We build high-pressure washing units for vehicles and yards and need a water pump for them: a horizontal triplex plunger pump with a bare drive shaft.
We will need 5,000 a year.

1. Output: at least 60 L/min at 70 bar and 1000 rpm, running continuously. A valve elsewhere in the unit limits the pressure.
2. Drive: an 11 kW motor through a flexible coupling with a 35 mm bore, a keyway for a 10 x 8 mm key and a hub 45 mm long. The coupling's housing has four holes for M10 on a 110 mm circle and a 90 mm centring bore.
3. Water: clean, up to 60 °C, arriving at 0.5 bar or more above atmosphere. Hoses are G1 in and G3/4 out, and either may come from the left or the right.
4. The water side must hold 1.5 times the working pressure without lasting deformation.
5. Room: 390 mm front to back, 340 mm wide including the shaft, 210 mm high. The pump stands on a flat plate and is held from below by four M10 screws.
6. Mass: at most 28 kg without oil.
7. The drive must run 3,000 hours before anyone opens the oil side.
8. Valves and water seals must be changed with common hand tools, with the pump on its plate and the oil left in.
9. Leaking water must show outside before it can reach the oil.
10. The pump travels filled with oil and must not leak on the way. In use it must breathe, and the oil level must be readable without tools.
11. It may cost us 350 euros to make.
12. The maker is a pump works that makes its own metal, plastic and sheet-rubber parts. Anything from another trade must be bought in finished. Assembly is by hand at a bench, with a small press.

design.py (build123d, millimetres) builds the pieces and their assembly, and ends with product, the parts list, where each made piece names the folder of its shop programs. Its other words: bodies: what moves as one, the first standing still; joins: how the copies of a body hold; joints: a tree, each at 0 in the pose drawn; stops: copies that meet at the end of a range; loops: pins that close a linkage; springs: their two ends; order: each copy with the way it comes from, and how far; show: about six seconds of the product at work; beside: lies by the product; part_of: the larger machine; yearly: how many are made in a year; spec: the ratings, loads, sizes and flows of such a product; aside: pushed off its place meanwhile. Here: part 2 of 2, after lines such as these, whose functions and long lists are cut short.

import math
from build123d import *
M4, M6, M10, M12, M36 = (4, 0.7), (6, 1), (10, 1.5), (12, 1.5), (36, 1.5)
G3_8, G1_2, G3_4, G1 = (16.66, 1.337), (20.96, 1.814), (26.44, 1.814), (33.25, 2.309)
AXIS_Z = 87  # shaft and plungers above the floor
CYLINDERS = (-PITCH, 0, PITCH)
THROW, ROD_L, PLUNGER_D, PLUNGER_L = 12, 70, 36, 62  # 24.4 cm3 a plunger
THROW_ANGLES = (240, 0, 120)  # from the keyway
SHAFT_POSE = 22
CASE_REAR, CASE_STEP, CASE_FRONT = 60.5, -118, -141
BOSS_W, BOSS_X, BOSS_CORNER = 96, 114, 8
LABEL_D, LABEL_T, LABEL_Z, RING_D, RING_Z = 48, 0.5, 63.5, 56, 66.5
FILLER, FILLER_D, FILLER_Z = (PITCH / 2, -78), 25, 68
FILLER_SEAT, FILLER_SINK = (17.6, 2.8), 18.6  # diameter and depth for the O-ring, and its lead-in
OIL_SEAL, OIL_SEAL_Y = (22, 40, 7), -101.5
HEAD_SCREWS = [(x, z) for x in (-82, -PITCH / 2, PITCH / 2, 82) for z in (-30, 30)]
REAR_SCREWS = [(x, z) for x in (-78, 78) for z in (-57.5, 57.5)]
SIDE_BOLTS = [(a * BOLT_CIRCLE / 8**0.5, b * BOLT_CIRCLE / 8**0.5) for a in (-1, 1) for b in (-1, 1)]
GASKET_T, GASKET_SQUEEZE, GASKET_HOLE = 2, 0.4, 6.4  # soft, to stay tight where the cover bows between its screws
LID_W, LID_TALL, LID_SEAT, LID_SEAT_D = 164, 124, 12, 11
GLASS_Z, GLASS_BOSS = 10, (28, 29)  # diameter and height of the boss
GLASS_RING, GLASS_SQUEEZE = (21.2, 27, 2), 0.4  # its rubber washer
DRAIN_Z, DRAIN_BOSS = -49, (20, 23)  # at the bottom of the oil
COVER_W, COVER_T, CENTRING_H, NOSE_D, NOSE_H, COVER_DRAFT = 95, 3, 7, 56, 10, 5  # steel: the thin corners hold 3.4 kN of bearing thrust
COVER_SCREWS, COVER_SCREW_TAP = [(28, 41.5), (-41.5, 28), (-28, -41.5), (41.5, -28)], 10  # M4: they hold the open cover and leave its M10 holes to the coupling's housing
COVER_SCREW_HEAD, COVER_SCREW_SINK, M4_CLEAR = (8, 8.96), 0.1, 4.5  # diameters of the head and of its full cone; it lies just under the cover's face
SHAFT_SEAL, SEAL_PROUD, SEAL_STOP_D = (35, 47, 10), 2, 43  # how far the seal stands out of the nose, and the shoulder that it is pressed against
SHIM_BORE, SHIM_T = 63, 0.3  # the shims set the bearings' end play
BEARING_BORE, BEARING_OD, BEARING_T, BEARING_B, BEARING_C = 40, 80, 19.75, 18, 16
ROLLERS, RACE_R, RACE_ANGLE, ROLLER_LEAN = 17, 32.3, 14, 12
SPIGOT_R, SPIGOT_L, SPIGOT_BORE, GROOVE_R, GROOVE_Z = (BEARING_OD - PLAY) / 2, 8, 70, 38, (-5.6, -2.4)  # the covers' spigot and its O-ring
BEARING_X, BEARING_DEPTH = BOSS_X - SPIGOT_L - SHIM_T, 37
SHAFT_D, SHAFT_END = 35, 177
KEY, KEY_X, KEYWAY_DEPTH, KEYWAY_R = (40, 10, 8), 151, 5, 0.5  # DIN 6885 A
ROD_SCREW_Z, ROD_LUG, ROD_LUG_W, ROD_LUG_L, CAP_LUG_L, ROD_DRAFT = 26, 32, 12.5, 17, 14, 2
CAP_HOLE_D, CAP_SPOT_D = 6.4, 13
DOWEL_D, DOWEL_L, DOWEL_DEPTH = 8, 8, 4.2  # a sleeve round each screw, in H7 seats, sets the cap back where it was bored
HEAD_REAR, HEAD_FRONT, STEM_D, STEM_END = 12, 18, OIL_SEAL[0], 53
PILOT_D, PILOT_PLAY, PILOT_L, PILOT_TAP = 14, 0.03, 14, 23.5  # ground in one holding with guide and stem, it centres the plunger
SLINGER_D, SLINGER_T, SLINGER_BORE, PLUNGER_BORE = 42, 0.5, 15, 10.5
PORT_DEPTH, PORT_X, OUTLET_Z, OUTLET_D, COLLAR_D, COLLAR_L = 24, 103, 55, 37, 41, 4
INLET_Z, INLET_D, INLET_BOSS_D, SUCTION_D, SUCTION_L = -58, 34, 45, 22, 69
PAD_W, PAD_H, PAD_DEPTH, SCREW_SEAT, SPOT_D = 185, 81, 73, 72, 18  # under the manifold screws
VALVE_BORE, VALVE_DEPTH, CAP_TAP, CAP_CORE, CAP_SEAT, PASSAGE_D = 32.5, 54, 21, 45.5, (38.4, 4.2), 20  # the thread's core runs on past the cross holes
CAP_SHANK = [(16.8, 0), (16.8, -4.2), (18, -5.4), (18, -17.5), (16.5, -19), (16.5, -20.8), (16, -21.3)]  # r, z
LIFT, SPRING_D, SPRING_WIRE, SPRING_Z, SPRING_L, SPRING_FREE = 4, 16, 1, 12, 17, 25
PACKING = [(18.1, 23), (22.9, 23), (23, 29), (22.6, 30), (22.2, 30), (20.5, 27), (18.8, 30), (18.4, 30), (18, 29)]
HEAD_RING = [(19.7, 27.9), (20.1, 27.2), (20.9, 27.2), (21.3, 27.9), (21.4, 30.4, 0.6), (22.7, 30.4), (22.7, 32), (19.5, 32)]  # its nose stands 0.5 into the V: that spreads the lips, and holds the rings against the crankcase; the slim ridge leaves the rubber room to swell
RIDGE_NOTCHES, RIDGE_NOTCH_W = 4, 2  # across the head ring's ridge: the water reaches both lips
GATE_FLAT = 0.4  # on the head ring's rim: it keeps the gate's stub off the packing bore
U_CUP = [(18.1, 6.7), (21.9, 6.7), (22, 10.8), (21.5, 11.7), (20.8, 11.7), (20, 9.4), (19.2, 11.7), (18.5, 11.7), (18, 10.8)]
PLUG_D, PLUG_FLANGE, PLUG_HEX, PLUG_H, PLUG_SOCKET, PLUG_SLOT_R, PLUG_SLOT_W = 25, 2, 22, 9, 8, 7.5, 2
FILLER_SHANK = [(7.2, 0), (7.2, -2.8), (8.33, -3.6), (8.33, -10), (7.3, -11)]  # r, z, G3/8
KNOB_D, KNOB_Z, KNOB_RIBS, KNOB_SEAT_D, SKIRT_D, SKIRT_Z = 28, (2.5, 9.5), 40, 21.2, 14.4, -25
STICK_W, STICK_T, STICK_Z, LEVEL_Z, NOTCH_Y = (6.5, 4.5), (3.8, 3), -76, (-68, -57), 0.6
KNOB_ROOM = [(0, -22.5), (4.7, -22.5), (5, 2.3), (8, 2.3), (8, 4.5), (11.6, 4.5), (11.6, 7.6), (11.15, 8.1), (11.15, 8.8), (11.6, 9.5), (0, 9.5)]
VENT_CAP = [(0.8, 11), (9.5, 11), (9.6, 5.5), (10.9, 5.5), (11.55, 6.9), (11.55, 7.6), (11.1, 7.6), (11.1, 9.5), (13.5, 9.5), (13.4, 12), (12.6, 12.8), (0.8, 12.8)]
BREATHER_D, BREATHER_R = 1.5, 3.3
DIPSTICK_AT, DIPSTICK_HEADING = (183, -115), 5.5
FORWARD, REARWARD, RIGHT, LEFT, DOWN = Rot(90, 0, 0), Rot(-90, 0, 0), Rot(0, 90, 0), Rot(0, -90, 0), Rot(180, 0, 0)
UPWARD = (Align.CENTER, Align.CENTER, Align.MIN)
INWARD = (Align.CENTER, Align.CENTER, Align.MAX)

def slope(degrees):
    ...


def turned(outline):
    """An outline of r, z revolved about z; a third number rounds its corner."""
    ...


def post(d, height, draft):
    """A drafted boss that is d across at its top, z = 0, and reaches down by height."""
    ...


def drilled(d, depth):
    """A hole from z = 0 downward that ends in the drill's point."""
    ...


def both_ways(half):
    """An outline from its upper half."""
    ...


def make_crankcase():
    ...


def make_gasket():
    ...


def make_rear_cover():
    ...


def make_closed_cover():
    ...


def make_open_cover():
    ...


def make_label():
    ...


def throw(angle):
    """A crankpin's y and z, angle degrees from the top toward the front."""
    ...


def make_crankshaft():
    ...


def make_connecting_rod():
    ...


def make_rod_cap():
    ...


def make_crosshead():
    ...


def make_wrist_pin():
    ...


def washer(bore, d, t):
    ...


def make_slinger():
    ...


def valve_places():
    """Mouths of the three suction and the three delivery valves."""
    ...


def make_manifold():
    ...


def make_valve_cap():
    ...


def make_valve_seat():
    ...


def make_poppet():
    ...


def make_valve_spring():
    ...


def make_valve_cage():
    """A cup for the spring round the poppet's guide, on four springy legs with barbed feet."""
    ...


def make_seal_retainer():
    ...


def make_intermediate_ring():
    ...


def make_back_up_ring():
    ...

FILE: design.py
def make_head_ring():
    with BuildPart() as ring:
        add(turned(HEAD_RING))
        r, floor = HEAD_RING[-3]
        with BuildSketch(Plane.XY.offset(floor)):
            with PolarLocations(r, RIDGE_NOTCHES, 45):
                Rectangle(r, RIDGE_NOTCH_W)
        extrude(amount=PACKING[0][1] - floor, taper=-3, mode=Mode.SUBTRACT)
        split(bisect_by=Plane.YZ.offset(HEAD_RING[-2][0] - GATE_FLAT), keep=Keep.BOTTOM)
    return ring.part

# ---------------------------------------------------------------- oil filler

def dipstick_shank():
    """The O-ring's neck and the moulded G3/8 thread (ISO 228: 55 degrees, 0.64 pitches deep)."""
    (d, pitch), end = G3_8, FILLER_SHANK[-1][1]
    root, crest = d / 2 - 0.64 * pitch, d / 2 + 0.1
    with BuildPart() as shank:
        add(turned([(0, 0), *FILLER_SHANK, (0, end)]))
        with BuildPart(mode=Mode.PRIVATE) as turn:
            with BuildSketch(Plane.XZ):
                Polygon(*both_ways([(root, pitch / 12), (crest, pitch / 12 + (crest - root) * slope(27.5))]), align=None)
            sweep(path=Helix(pitch, pitch, d / 2, mode=Mode.PRIVATE), is_frenet=True)
        for k in range(-1, 7):
            add(Pos(0, 0, end + k * pitch) * Rot(0, 0, 45) * turn.part, mode=Mode.SUBTRACT)
    return shank.part


def make_dipstick():
    with BuildPart() as stick:
        with BuildSketch(Plane.XY.offset(KNOB_Z[0])):
            Polygon(*[(Vector(KNOB_D / 2 - 0.5 * (k % 2), 0).rotate(Axis.Z, 180 * k / KNOB_RIBS)) for k in range(2 * KNOB_RIBS)], align=None)
        extrude(amount=KNOB_Z[1] - KNOB_Z[0], taper=1)
        add(Pos(0, 0, KNOB_Z[0]) * post(KNOB_SEAT_D, KNOB_Z[0], -2))
        add(dipstick_shank())
        add(Pos(0, 0, FILLER_SHANK[-1][1]) * post(SKIRT_D, FILLER_SHANK[-1][1] - SKIRT_Z, -1))
        with BuildPart(mode=Mode.ADD) as blade:
            for z, w, t in zip((SKIRT_Z, STICK_Z), STICK_W, STICK_T):
                with BuildSketch(Plane.XY.offset(z)):
                    SlotOverall(w, t)
            loft(ruled=True)
            fillet(blade.edges().group_by(Axis.Z)[0], 1.2)
        with BuildSketch(Plane.YZ):  # the oil stands within this notch
            Polygon((NOTCH_Y, LEVEL_Z[0]), (3, LEVEL_Z[0] - 0.5), (3, LEVEL_Z[1] + 0.5), (NOTCH_Y, LEVEL_Z[1]), align=None)
        extrude(amount=STICK_W[0], both=True, mode=Mode.SUBTRACT)
        add(turned(KNOB_ROOM), mode=Mode.SUBTRACT)
        with Locations((0, BREATHER_R, SKIRT_Z), (0, -BREATHER_R, SKIRT_Z)):
            Cylinder(BREATHER_D / 2, 3, align=UPWARD, mode=Mode.SUBTRACT)
    return stick.part


def make_vent_cap():
    return turned(VENT_CAP)


# ---------------------------------------------------------------- bought parts

RACE_APEX = -RACE_R / slope(RACE_ANGLE)  # the cones of both races and of the rollers meet here


def make_outer_ring():
    with BuildPart() as ring:
        Cylinder(BEARING_OD / 2, BEARING_C, align=UPWARD)
        fillet(ring.edges().filter_by(GeomType.CIRCLE).sort_by(Axis.Z)[0], 1.5)
        Cone(RACE_R + 0.04, RACE_R + 0.04 + BEARING_C * slope(RACE_ANGLE), BEARING_C, align=UPWARD, mode=Mode.SUBTRACT)
    return ring.part

def make_inner_ring():
    taper, k, length = slope(RACE_ANGLE - ROLLER_LEAN), slope(2 * ROLLER_LEAN - RACE_ANGLE), 0.68 * BEARING_B
    low, high, face = BEARING_T - 0.87 * BEARING_B, BEARING_T - 0.19 * BEARING_B, BEARING_T - BEARING_B
    r_low, r_high = (low - RACE_APEX) * k + 0.05, (high - RACE_APEX) * k + 0.05
    middle = ((low + high) / 2 - RACE_APEX) / math.cos(math.radians(ROLLER_LEAN))
    with BuildPart() as ring:
        add(turned([(BEARING_BORE / 2, face), (r_low + 1.1, face), (r_low + 1.1, low), (r_low, low), (r_high, high), (r_high + 3.3, high), (r_high + 3.3, BEARING_T), (BEARING_BORE / 2 + 1.5, BEARING_T), (BEARING_BORE / 2, BEARING_T - 1.5)]))
        with Locations(*[Rot(0, 0, 360 * n / ROLLERS) * Pos(0, 0, RACE_APEX) * Rot(0, ROLLER_LEAN, 0) * Pos(0, 0, middle) for n in range(ROLLERS)]):
            Cone((middle - length / 2) * taper, (middle + length / 2) * taper, length)
    return ring.part


def lip_seal(shaft, od, w):
    """The air side lies on z = 0, the sprung lip faces the oil."""
    r, h = shaft / 2, (od - shaft) / 2
    section = [(0.93, 0), (1, 0.1), (1, 0.9), (0.93, 1), (0.76, 1), (0.72, 0.28), (0.34, 0.28), (0.42, 0.85), (0.25, 0.95), (0, 0.72), (0.2, 0.28), (0.2, 0)]
    return turned([(r + a * h, b * w) for a, b in section])


def o_ring(bore, cord):
    with BuildPart() as ring:
        Torus((bore + cord) / 2, cord / 2)
    return ring.part

def hex_head(d, length, flats, height):
    """A hexagon bolt or plug; it bears on z = 0."""
    with BuildPart() as bolt:
        with BuildSketch():
            RegularPolygon(flats / 2, 6, major_radius=False)
        extrude(amount=height)
        add(Pos(0, 0, height) * post(0.95 * flats, height, 60), mode=Mode.INTERSECT)
        Cylinder(d / 2, length, align=INWARD)
        chamfer(bolt.edges().group_by(Axis.Z)[0], 0.6)
    return bolt.part


def socket_screw(d, length, head, key):
    with BuildPart() as screw:
        Cylinder(head / 2, d, align=UPWARD)
        chamfer(screw.edges().group_by(Axis.Z)[-1], d / 12)
        Cylinder(d / 2, length, align=INWARD)
        chamfer(screw.edges().group_by(Axis.Z)[0], 0.6)
        with BuildSketch(Plane.XY.offset(d)):
            RegularPolygon(key / 2, 6, major_radius=False)
        extrude(amount=-0.55 * d, mode=Mode.SUBTRACT)
    return screw.part


def countersunk_screw(d, length, head, cone, key):
    """The head's top lies on z = 0, where its 90 degree cone would be as wide as cone."""
    with BuildPart() as screw:
        add(turned([(0, 0), (head / 2, 0), (head / 2, (head - cone) / 2), (d / 2, (d - cone) / 2), (d / 2, 0.6 - length), (d / 2 - 0.6, -length), (0, -length)]))
        with BuildSketch():
            RegularPolygon(key / 2, 6, major_radius=False)
        extrude(amount=-0.45 * d, mode=Mode.SUBTRACT)
    return screw.part


def collar_plug(d, length, flats, height, collar, thickness):
    with BuildPart() as plug:
        add(hex_head(d, length, flats, height))
        Cylinder(collar / 2, thickness, align=UPWARD)
    return plug.part


def make_sight_glass():
    with BuildPart() as glass:
        add(collar_plug(G1_2[0], 12, 24, 6, GLASS_BOSS[0], 2))
        add(Pos(0, 0, 3.5) * drilled(15, 16), mode=Mode.SUBTRACT)
    return glass.part


def make_transit_plug():
    with BuildPart() as plug:
        with BuildSketch(Plane.XY.offset(PLUG_FLANGE)) as outline:
            RegularPolygon(PLUG_HEX / 2, 6, major_radius=False, rotation=30)
            fillet(outline.vertices(), 3)
        extrude(amount=PLUG_H - PLUG_FLANGE, taper=1)
        add(Pos(0, 0, PLUG_FLANGE) * post(PLUG_D, PLUG_FLANGE, 1))
        add(turned([(0, 0), *FILLER_SHANK, (0, FILLER_SHANK[-1][1])]))
        with BuildSketch(Plane.XY.offset(PLUG_H)):
            RegularPolygon(PLUG_SOCKET / 2 + 0.15, 6, major_radius=False)
        extrude(amount=FILLER_SHANK[-1][1] + 2.5 - PLUG_H, taper=0.6, mode=Mode.SUBTRACT)
        with BuildSketch(Plane.XY.offset(PLUG_H)):
            for k in range(6):
                SlotArc(CenterArc((0, 0), PLUG_SLOT_R, 60 * k - 15, 30, mode=Mode.PRIVATE), PLUG_SLOT_W)
        extrude(amount=PLUG_FLANGE + 0.5 - PLUG_H, taper=1, mode=Mode.SUBTRACT)
    return plug.part


def make_key():
    with BuildPart() as key:
        with BuildSketch():
            SlotOverall(*KEY[:2])
        extrude(amount=KEY[2])
        chamfer(key.edges().group_by(Axis.Z)[0] + key.edges().group_by(Axis.Z)[-1], 0.5)
    return key.part


def make_plunger():
    r, seat, bore = PLUNGER_D / 2, PILOT_D / 2, PLUNGER_BORE / 2
    return turned([(seat + 0.3, 0), (r - 0.5, 0), (r, 0.5), (r, PLUNGER_L - 1), (r - 0.6, PLUNGER_L), (bore, PLUNGER_L), (bore, PILOT_L + 2), (seat, PILOT_L), (seat, 0.3)])


# ---------------------------------------------------------------- places

CASE = Pos(0, 0, AXIS_Z)
CRANK = CASE * Rot(SHAFT_POSE, 0, 0)
HEAD = CASE * Pos(0, CASE_FRONT)
GASKET = CASE * Plane((0, CASE_REAR, 0), (-1, 0, 0), (0, 1, 0)).location
LID = GASKET * Pos(0, 0, GASKET_T - GASKET_SQUEEZE)
SIDES = [CASE * way * Pos(0, 0, BOSS_X) for way in (LEFT, RIGHT)]
BEARINGS = [way * Pos(0, 0, BEARING_X) * DOWN for way in (LEFT, RIGHT)]
BIG_ENDS = [Vector(x, *throw(a + SHAFT_POSE)) for x, a in zip(CYLINDERS, THROW_ANGLES)]
WRISTS = [Vector(p.X, p.Y - math.sqrt(ROD_L**2 - p.Z**2), 0) for p in BIG_ENDS]
RODS = [CASE * Pos(p) * Rot(math.degrees(math.asin(p.Z / ROD_L)), 0, 0) * LEFT for p in BIG_ENDS]
LUGS = [rod * Pos(x, 0) * REARWARD for rod in RODS for x in (-ROD_SCREW_Z, ROD_SCREW_Z)]
CROSSHEADS = [CASE * Pos(p) * FORWARD for p in WRISTS]
STACKS = [HEAD * Pos(x, 0) * FORWARD for x in CYLINDERS]
CAPS = [HEAD * place for place in valve_places()]
VALVES = [place * Pos(0, 0, -VALVE_DEPTH) for place in CAPS]
OUTLET, INLET = [HEAD * Pos(PORT_X, -PORT_DEPTH, z) * RIGHT for z in (OUTLET_Z, INLET_Z)]
GLASS, DRAIN = LID * Pos(0, GLASS_Z, GLASS_BOSS[1]), LID * Pos(0, DRAIN_Z, DRAIN_BOSS[1])
FILL = CASE * Pos(*FILLER, FILLER_Z)
DIPSTICK_TILT = math.degrees(math.atan2(KNOB_D / 2 - STICK_T[1] / 2, KNOB_Z[0] - STICK_Z - 1))
DIPSTICK = Pos(*DIPSTICK_AT, 0) * Rot(0, 0, DIPSTICK_HEADING) * Rot(DIPSTICK_TILT, 0, 0) * Plane((0, -KNOB_Z[0], KNOB_D / 2), (-1, 0, 0), (0, 1, 0)).location
PLUNGER_Z = STEM_END + SLINGER_T


def copies(piece, places, z=0):
    return [place * Pos(0, 0, z) * piece for place in places]


if __name__ == "__main__":
    assembly = Compound(children=[
        CASE * make_crankcase(),  # Crankcase-1
        GASKET * make_gasket(),  # Gasket-1
        LID * make_rear_cover(),  # Rear cover-1
        *copies(socket_screw(6, 25, 10, 5), [LID * Pos(*p) for p in REAR_SCREWS], LID_SEAT),  # Rear screw
        GLASS * washer(*GLASS_RING),  # Sight glass ring-1
        GLASS * Pos(0, 0, GLASS_RING[2] - GLASS_SQUEEZE) * Rot(0, 0, 30) * make_sight_glass(),  # Sight glass-1
        DRAIN * washer(12.2, 16, 1.5),  # Drain ring-1
        DRAIN * Pos(0, 0, 1.5) * collar_plug(M12[0], 12, 13, 9, 17, 3),  # Drain plug-1
        SIDES[0] * make_closed_cover(),  # Closed cover-1
        SIDES[1] * make_open_cover(),  # Open cover-1
        *copies(o_ring(75, 2.5), SIDES, sum(GROOVE_Z) / 2),  # Cover O-ring
        *copies(hex_head(10, 20, 16, 6.4), [SIDES[0] * Pos(*p) for p in SIDE_BOLTS], COVER_T),  # Cover bolt
        *copies(countersunk_screw(4, 12, *COVER_SCREW_HEAD, 2.5), [SIDES[1] * Pos(*p) for p in COVER_SCREWS], COVER_T - COVER_SCREW_SINK),  # Cover screw
        SIDES[1] * Pos(0, 0, NOSE_H + SEAL_PROUD) * DOWN * lip_seal(*SHAFT_SEAL),  # Shaft seal-1
        *copies(washer(SHIM_BORE, BEARING_OD - 0.2, SHIM_T), SIDES, -SPIGOT_L - SHIM_T),  # Shim
        *copies(make_outer_ring(), [CASE * place for place in BEARINGS]),  # Bearing outer ring
        *copies(make_inner_ring(), [CRANK * place for place in BEARINGS]),  # Bearing inner ring
        CRANK * make_crankshaft(),  # Crankshaft-1
        CRANK * Pos(KEY_X, 0, SHAFT_D / 2 - KEYWAY_DEPTH) * make_key(),  # Key-1
        *copies(make_connecting_rod(), RODS),  # Connecting rod
        *copies(make_rod_cap(), RODS),  # Rod cap
        *copies(washer(CAP_HOLE_D, DOWEL_D + 0.01, DOWEL_L), LUGS, DOWEL_DEPTH - DOWEL_L),  # Rod dowel
        *copies(socket_screw(6, 30, 10, 5), LUGS, CAP_LUG_L),  # Rod screw
        *copies(make_crosshead(), CROSSHEADS),  # Crosshead
        *copies(make_wrist_pin(), [place * RIGHT for place in CROSSHEADS]),  # Wrist pin
        *copies(make_slinger(), CROSSHEADS, STEM_END),  # Slinger
        *copies(make_plunger(), CROSSHEADS, PLUNGER_Z),  # Plunger
        *copies(washer(10.2, 14, 1), CROSSHEADS, PLUNGER_Z + PLUNGER_L),  # Plunger ring
        *copies(hex_head(10, 70, 16, 6.4), CROSSHEADS, PLUNGER_Z + PLUNGER_L + 1),  # Plunger bolt
        *copies(lip_seal(*OIL_SEAL), [CASE * Pos(x, OIL_SEAL_Y - OIL_SEAL[2]) * REARWARD for x in CYLINDERS]),  # Oil seal
        HEAD * make_manifold(),  # Manifold-1
        *copies(socket_screw(10, 90, 16, 8), [HEAD * Pos(x, -SCREW_SEAT, z) * FORWARD for x, z in HEAD_SCREWS]),  # Manifold screw
        *copies(make_head_ring(), STACKS),  # Head ring
        *copies(turned(PACKING), STACKS),  # Packing
        *copies(make_back_up_ring(), STACKS),  # Back-up ring
        *copies(make_intermediate_ring(), STACKS),  # Intermediate ring
        *copies(turned(U_CUP), STACKS),  # Low-pressure seal
        *copies(make_seal_retainer(), STACKS),  # Seal retainer
        *copies(o_ring(45, 2.5), STACKS, 3.1),  # Retainer O-ring
        *copies(o_ring(28, 2.5), VALVES, 1.5),  # Seat O-ring
        *copies(make_valve_seat(), VALVES),  # Valve seat
        *copies(make_poppet(), VALVES),  # Poppet
        *copies(make_valve_spring(), VALVES, SPRING_Z),  # Valve spring
        *copies(make_valve_cage(), [place * Rot(0, 0, 45) for place in VALVES]),  # Valve cage
        *copies(o_ring(33, 3), CAPS, 1.6 - CAP_SEAT[1]),  # Cap O-ring
        *copies(make_valve_cap(), CAPS),  # Valve cap
        OUTLET * washer(27.2, 32, 2),  # Outlet ring-1
        OUTLET * Pos(0, 0, 2) * Rot(0, 0, 25) * hex_head(G3_4[0], 16, 32, 7),  # Outlet plug-1
        INLET * washer(33.3, 39, 2),  # Inlet ring-1
        INLET * Pos(0, 0, 2) * hex_head(G1[0], 16, 41, 8),  # Inlet plug-1
        CASE * Pos(0, 0, LABEL_Z) * make_label(),  # Label-1
        FILL * make_transit_plug(),  # Transit plug-1
        *copies(o_ring(14, 2), [FILL, DIPSTICK], -FILLER_SEAT[1] / 2),  # Filler O-ring
        DIPSTICK * make_dipstick(),  # Dipstick-1
        DIPSTICK * make_vent_cap(),  # Vent cap-1
    ])

X, Y, Z, NX, NY, NZ = [1, 0, 0], [0, 1, 0], [0, 0, 1], [-1, 0, 0], [0, -1, 0], [0, 0, -1]
THREE, SIX = (1, 2, 3), (1, 2, 3, 4, 5, 6)
VALVE_WAYS = dict(zip(SIX, [NY] * 3 + [Z] * 3))
VALVE_NAMES = dict(zip(SIX, [f"{side} valve {i}" for side in ("suction", "delivery") for i in THREE]))


def point(place, z=0):
    return list((place * Pos(0, 0, z)).position)


def named(piece, numbers):
    return [f"{piece}-{n}" for n in numbers]


def pair(piece, i):
    return named(piece, (2 * i - 1, 2 * i))


def put(copies, way=None, travel=None):
    return {"put": copies.split(", ") if isinstance(copies, str) else copies, **({"from": way, "travel": travel} if way else {})}


def thread(size, start, end, male=True):
    return {"male": male, "d": size[0], "pitch": size[1], "from": list(start), "to": list(end)}


def tap(size, place, depth, start=0):
    return thread(size, point(place, -start), point(place, -depth), male=False)


def made(folder, material, finish, **more):
    return {"folder": folder, "material": material, "finish": finish, **more}


def bought(name, material, finish, **more):
    return {"bought": name, "material": material, "finish": finish, **more}


def nitrile(name):
    return bought(name, "rubber NBR", "black rubber")


def plug(name, size, length, material="stainless steel 316", finish="bright steel"):
    return bought(name, material, finish, threads=[thread(size, (0, 0, 0), (0, 0, -length))])


def show_step(angle):
    delivers = [math.cos(math.radians(a + SHAFT_POSE + angle - 30)) > 0 for a in THROW_ANGLES]
    lifts = [LIFT * (not d) for d in delivers] + [LIFT * d for d in delivers]
    return {"move": {"crank": angle, **dict(zip(VALVE_NAMES.values(), lifts))}, "seconds": 0.5, "steady": True}


BEARING = "taper roller bearing 30208, 40 x 80 x 19.75"
FILLER_THREAD = [thread(G3_8, (0, 0, FILLER_SHANK[1][1]), (0, 0, FILLER_SHANK[-1][1]))]

product = {
    "name": "Triplex plunger pump",
    "yearly": 5000,
    "part_of": "high-pressure washer",  # which brings the motor, the shaft's guard, the unloader valve and the bolts for the feet and the coupling's housing
    "pieces": {
        "Crankcase": made("crankcase", "aluminium A380", "#4b4e52 paint", threads=[tap(G3_8, Pos(*FILLER, FILLER_Z), 12, FILLER_SEAT[1])]),
        "Rear cover": made("rear_cover", "aluminium A380", "#4b4e52 paint"),
        "Gasket": made("gasket", "rubber NBR", "cork"),
        "Closed cover": made("closed_cover", "steel C45", "zinc steel"),
        "Open cover": made("open_cover", "steel C45", "zinc steel"),
        "Label": made("label", "PET", "black plastic"),
        "Crankshaft": made("crankshaft", "alloy steel 42CrMo4", "ground steel"),  # the forging is quenched and tempered before it is cut, and its webs stay as forged
        "Connecting rod": made("connecting_rod", "aluminium A380", "aluminium"),
        "Rod cap": made("rod_cap", "aluminium A380", "aluminium"),  # dowelled and screwed to its rod while the big end is bored, and kept with it as a marked pair
        "Crosshead": made("crosshead", "stainless steel 420", "stainless steel"),
        "Wrist pin": made("wrist_pin", "case-hardening steel 16MnCr5", "ground steel"),
        "Slinger": made("slinger", "copper", "copper"),
        "Manifold": made("manifold", "brass CW617N", "brass", threads=[tap(M36, place, CAP_TAP, CAP_SEAT[1]) for place in valve_places()]),
        "Valve cap": made("valve_cap", "brass CW617N", "brass", threads=[thread(M36, (0, 0, CAP_SHANK[1][1]), (0, 0, CAP_SHANK[4][1]))]),
        "Valve seat": made("valve_seat", "stainless steel 303", "stainless steel"),
        "Poppet": made("poppet", "stainless steel 420", "stainless steel"),
        "Valve spring": made("valve_spring", "stainless spring steel 301", "stainless steel"),
        "Valve cage": made("valve_cage", "acetal (POM)", "white plastic"),
        "Head ring": made("head_ring", "acetal (POM)", "white plastic"),
        "Back-up ring": made("back_up_ring", "PTFE", "white plastic"),
        "Intermediate ring": made("intermediate_ring", "brass C360", "brass"),
        "Seal retainer": made("seal_retainer", "brass C360", "brass"),
        "Dipstick": made("dipstick", "PA6", "black plastic", threads=FILLER_THREAD),
        "Vent cap": made("vent_cap", "PP", "#e3df48 plastic"),
        "Plunger": bought("alumina ceramic plunger 36 x 62, bore 10.5 with a 14 H7 seat, ground and polished", "alumina ceramic", "#efe9dc plastic", grams=220),
        "Bearing outer ring": bought(BEARING, "bearing steel 100Cr6", "ground steel"),
        "Bearing inner ring": bought(BEARING, "bearing steel 100Cr6", "ground steel"),
        "Shim": bought("shim ring 63 x 80 x 0.3, steel, DIN 988", "spring steel", "bright steel"),
        "Key": bought("parallel key DIN6885 A 10 x 8 x 40, steel C45", "steel C45", "bright steel"),
        "Shaft seal": nitrile("rotary shaft seal 35 x 47 x 10, type A, nbr"),
        "Oil seal": nitrile("rod oil seal 22 x 40 x 7 with garter spring, nbr"),
        "Packing": nitrile("V-packing lip seal 36 x 46 x 7, fabric-reinforced nbr, 250 bar"),
        "Low-pressure seal": nitrile("U-cup lip seal 36 x 44 x 5, nbr"),
        "Cover O-ring": nitrile("ORING 75x2.5"),
        "Retainer O-ring": nitrile("ORING 45x2.5"),
        "Seat O-ring": nitrile("ORING 28x2.5"),
        "Cap O-ring": nitrile("ORING 33x3"),
        "Filler O-ring": nitrile("ORING 14x2"),
        "Rear screw": {"bought": "ISO4762 M6x25", "finish": "zinc steel"},
        "Rod screw": {"bought": "ISO4762 M6x30"},
        "Rod dowel": bought("dowel sleeve 8 m6 x 6.4 x 8, ground steel, for M6", "steel C45", "ground steel"),
        "Cover bolt": {"bought": "ISO4017 M10x20", "finish": "zinc steel"},
        "Cover screw": bought("ISO10642 M4x12", "steel C45", "zinc steel"),
        "Plunger bolt": bought("ISO4017 M10x70", "stainless steel 304", "stainless steel"),
        "Manifold screw": {"bought": "ISO4762 M10x90", "finish": "zinc steel"},
        "Sight glass": plug("oil sight glass G1/2, clear polyamide", G1_2, 12, "PA12", "clear"),
        "Drain plug": plug("screw plug DIN910 M12x1.5, steel, hexagon head 13", M12, 12, "mild steel S235", "zinc steel"),
        "Outlet plug": plug("hexagon screw plug G3/4, stainless", G3_4, 16),
        "Inlet plug": plug("hexagon screw plug G1, stainless", G1, 16),
        "Transit plug": bought("plastic screw plug G3/8 with O-ring neck, hexagon 22 and socket 8, red", "PP", "#e8323c plastic", threads=FILLER_THREAD),
        "Sight glass ring": nitrile("flat rubber washer 21 x 27 x 2, nbr, for G 1/2"),
        "Drain ring": bought("flat sealing ring DIN 7603 12 x 16 x 1.5, copper, for M12", "copper", "copper"),
        "Outlet ring": bought("flat sealing ring DIN 7603 27 x 32 x 2, copper, for G 3/4", "copper", "copper"),
        "Inlet ring": bought("flat sealing ring DIN 7603 33 x 39 x 2, copper, for G 1", "copper", "copper"),
        "Plunger ring": bought("flat sealing ring DIN 7603 10 x 14 x 1, copper, for M10", "copper", "copper"),
    },
    "bodies": {
        "frame": ["Crankcase-1"],
        "crank": ["Crankshaft-1", "Key-1", *named("Bearing inner ring", (1, 2))],
        **{f"rod {i}": [f"Connecting rod-{i}", f"Rod cap-{i}", *pair("Rod dowel", i), *pair("Rod screw", i)] for i in THREE},
        **{f"plunger {i}": [f"{piece}-{i}" for piece in ("Crosshead", "Wrist pin", "Slinger", "Plunger", "Plunger ring", "Plunger bolt")] for i in THREE},
        **{f"poppet {i}": [f"Poppet-{i}"] for i in SIX},
    },
    "joins": [
        *[[f"Bearing inner ring-{i}", "Crankshaft-1", "press"] for i in (1, 2)],
        ["Key-1", "Crankshaft-1", "press"],  # a tight fit that is tapped in; in use the hub keeps it
        ["Shaft seal-1", "Open cover-1", "press"],
        *[[f"Wrist pin-{i}", f"Crosshead-{i}", "press"] for i in THREE],
        *[[f"Rod dowel-{n}", f"Rod cap-{(n + 1) // 2}", "press"] for n in SIX],
        *[[f"Oil seal-{i}", "Crankcase-1", "press"] for i in THREE],
        *[[f"Valve cage-{i}", f"Valve seat-{i}", "snap"] for i in SIX],
        ["Vent cap-1", "Dipstick-1", "snap"],
        ["Filler O-ring-2", "Dipstick-1", "press"],
        ["Label-1", "Crankcase-1", "glue"],
        # threadlocker on the screws that shake, take the bearings' thrust or clamp the soft gasket; the long manifold screws hold by their stretch
        *[[f"Rod screw-{n}", f"Connecting rod-{(n + 1) // 2}", "glue"] for n in SIX],
        *[[f"Plunger bolt-{i}", f"Crosshead-{i}", "glue"] for i in THREE],
        *[[bolt, "Crankcase-1", "glue"] for bolt in named("Cover bolt", range(1, 5)) + named("Cover screw", range(1, 5)) + named("Rear screw", range(1, 5))],
    ],

    "joints": [
        {"name": "crank", "type": "hinge", "on": "frame", "moves": "crank", "at": point(CASE), "axis": X},
        *[{"name": f"stroke {i}", "type": "slide", "on": "frame", "moves": f"plunger {i}", "at": point(place), "axis": NY, "range": [wrist.Y + ROD_L - THROW, wrist.Y + ROD_L + THROW]} for i, place, wrist in zip(THREE, CROSSHEADS, WRISTS)],
        *[{"name": f"big end {i}", "type": "hinge", "on": "crank", "moves": f"rod {i}", "at": point(place), "axis": X} for i, place in zip(THREE, RODS)],
        *[{"name": VALVE_NAMES[i], "type": "slide", "on": "frame", "moves": f"poppet {i}", "at": point(place, SPRING_Z), "axis": VALVE_WAYS[i], "range": [0, LIFT]} for i, place in zip(SIX, VALVES)],
    ],
    "loops": [{"between": [f"rod {i}", f"plunger {i}"], "at": point(place), "axis": X} for i, place in zip(THREE, CROSSHEADS)],
    "stops": [{"joint": VALVE_NAMES[i], "at": at, "between": [f"Poppet-{i}", f"{piece}-{i}"]} for i in SIX for at, piece in ((0, "Valve seat"), (LIFT, "Valve cage"))],
    "springs": [{"copy": f"Valve spring-{i}", "from": [f"poppet {i}", point(place, SPRING_Z)], "to": ["frame", point(place, SPRING_Z + SPRING_L)]} for i, place in zip(SIX, VALVES)],
    "beside": ["Dipstick-1", "Vent cap-1", "Filler O-ring-2"],  # the vented dipstick takes the transit plug's place before the pump runs
    "order": [
        put("Crankcase-1"),
        *[step for i in THREE for step in (
            {"group": f"rod {i}", "steps": [put(f"Crosshead-{i}"), put(f"Connecting rod-{i}", Y, 30), put(f"Wrist pin-{i}", X, 40)]},
            put(f"@rod {i}", Y, 200))],
        # the rods are pushed forward in their guides while the crankshaft passes; the oil seals are not in yet
        {**put("Crankshaft-1", X, 240), "aside": {f"{piece}-{i}": [0, y - p.Y, 0] for i, p, y in zip(THREE, BIG_ENDS, (-26, -26, -31.5)) for piece in ("Connecting rod", "Crosshead", "Wrist pin")}},
        put("Bearing inner ring-1, Bearing outer ring-1", NX, 40), put("Bearing inner ring-2, Bearing outer ring-2", X, 100),
        put("Shim-1", NX, 20), put("Shim-2", X, 80),
        {"group": "closed side", "steps": [put("Closed cover-1"), put("Cover O-ring-1", X, 15)]}, put("@closed side", NX, 20),
        {"group": "drive side", "steps": [put("Open cover-1"), put("Cover O-ring-2", NX, 15), put("Shaft seal-1", X, 15)]}, put("@drive side", X, 80),
        put(named("Cover bolt", range(1, 5)), NX, 30), put(named("Cover screw", range(1, 5)), X, 30),
        *[step for i, rod, head in zip(THREE, RODS, CROSSHEADS) for way in [rod.position - head.position] for step in (
            {"group": f"rod cap {i}", "steps": [put(f"Rod cap-{i}"), put(pair("Rod dowel", i), list(-way), 10)]},
            put(f"@rod cap {i}", list(way), 80), put(pair("Rod screw", i), list(way), 80))],
        put(named("Oil seal", THREE), NY, 50),
        put("Gasket-1", Y, 20), put("Rear cover-1", Y, 30), put(named("Rear screw", range(1, 5)), Y, 35),
        put("Sight glass ring-1, Drain ring-1", Y, 15), put("Sight glass-1, Drain plug-1", Y, 20),
        *[put(named(piece, THREE), NY, 90) for piece in ("Slinger", "Plunger", "Plunger ring", "Plunger bolt")],

        {"group": "water end", "steps": [
            put("Manifold-1"),
            *[step for i, way in VALVE_WAYS.items() for back in [[-v for v in way]] for step in (
                {"group": f"valve {i}", "steps": [put(f"Valve cage-{i}"), put(f"Valve spring-{i}", back, 30), put(f"Poppet-{i}", back, 20), put(f"Valve seat-{i}", back, 15), put(f"Seat O-ring-{i}", back, 10)]},
                put(f"@valve {i}", way, 60),
                {"group": f"cap {i}", "steps": [put(f"Valve cap-{i}"), put(f"Cap O-ring-{i}", back, 30)]},
                put(f"@cap {i}", way, 30))],
            *[put(named(piece, THREE), Y, 40) for piece in ("Head ring", "Packing", "Back-up ring", "Intermediate ring")],
            *[step for i in THREE for step in (
                {"group": f"retainer {i}", "steps": [put(f"Seal retainer-{i}"), put(f"Low-pressure seal-{i}", NY, 15), put(f"Retainer O-ring-{i}", Y, 15)]},
                put(f"@retainer {i}", Y, 20))]]},
        put("@water end", NY, 80), put(named("Manifold screw", range(1, 9)), NY, 110),
        put("Outlet ring-1, Inlet ring-1", X, 15), put("Outlet plug-1, Inlet plug-1", X, 25),
        put("Key-1", [0, *throw(SHAFT_POSE)], 15), put("Label-1", Z, 10),
        {"group": "plug", "steps": [put("Transit plug-1"), put("Filler O-ring-1", NZ, 15)]}, put("@plug", Z, 20),  # about 1.5 L of oil goes in first, and is not drawn
        {"group": "dipstick", "steps": [put("Dipstick-1"), put("Vent cap-1", list(Plane(DIPSTICK).z_dir), 10), put("Filler O-ring-2", list(-Plane(DIPSTICK).z_dir), 85)]}, put("@dipstick", Z, 30),
    ],
    "show": [show_step(angle) for angle in range(60, 721, 60)],
    "spec": {
        "work": [{"drive": "crank", "by": "motor", "out": "stroke 2", "travel": 2 * THROW, "newtons": 8300, "rated": 105000}],
        "mates": [["Manifold-1", "G3/4"], ["Manifold-1", "G1"], ["Crankcase-1", "PCD 110"]],
        "loads": [{"joint": "crank", "newton_metres": 105}, {"in": "Manifold-1", "bar": 82}],
        "flows": [{"of": "water", "bar": 82, "bore": 12,
                   "in": point(HEAD * Pos(5 - PORT_X, -PORT_DEPTH, INLET_Z)), "out": point(HEAD * Pos(5 - PORT_X, -PORT_DEPTH, OUTLET_Z)),
                   "open": dict.fromkeys(VALVE_NAMES.values(), LIFT), "shut": dict.fromkeys(VALVE_NAMES.values(), 0)}],
    },
}
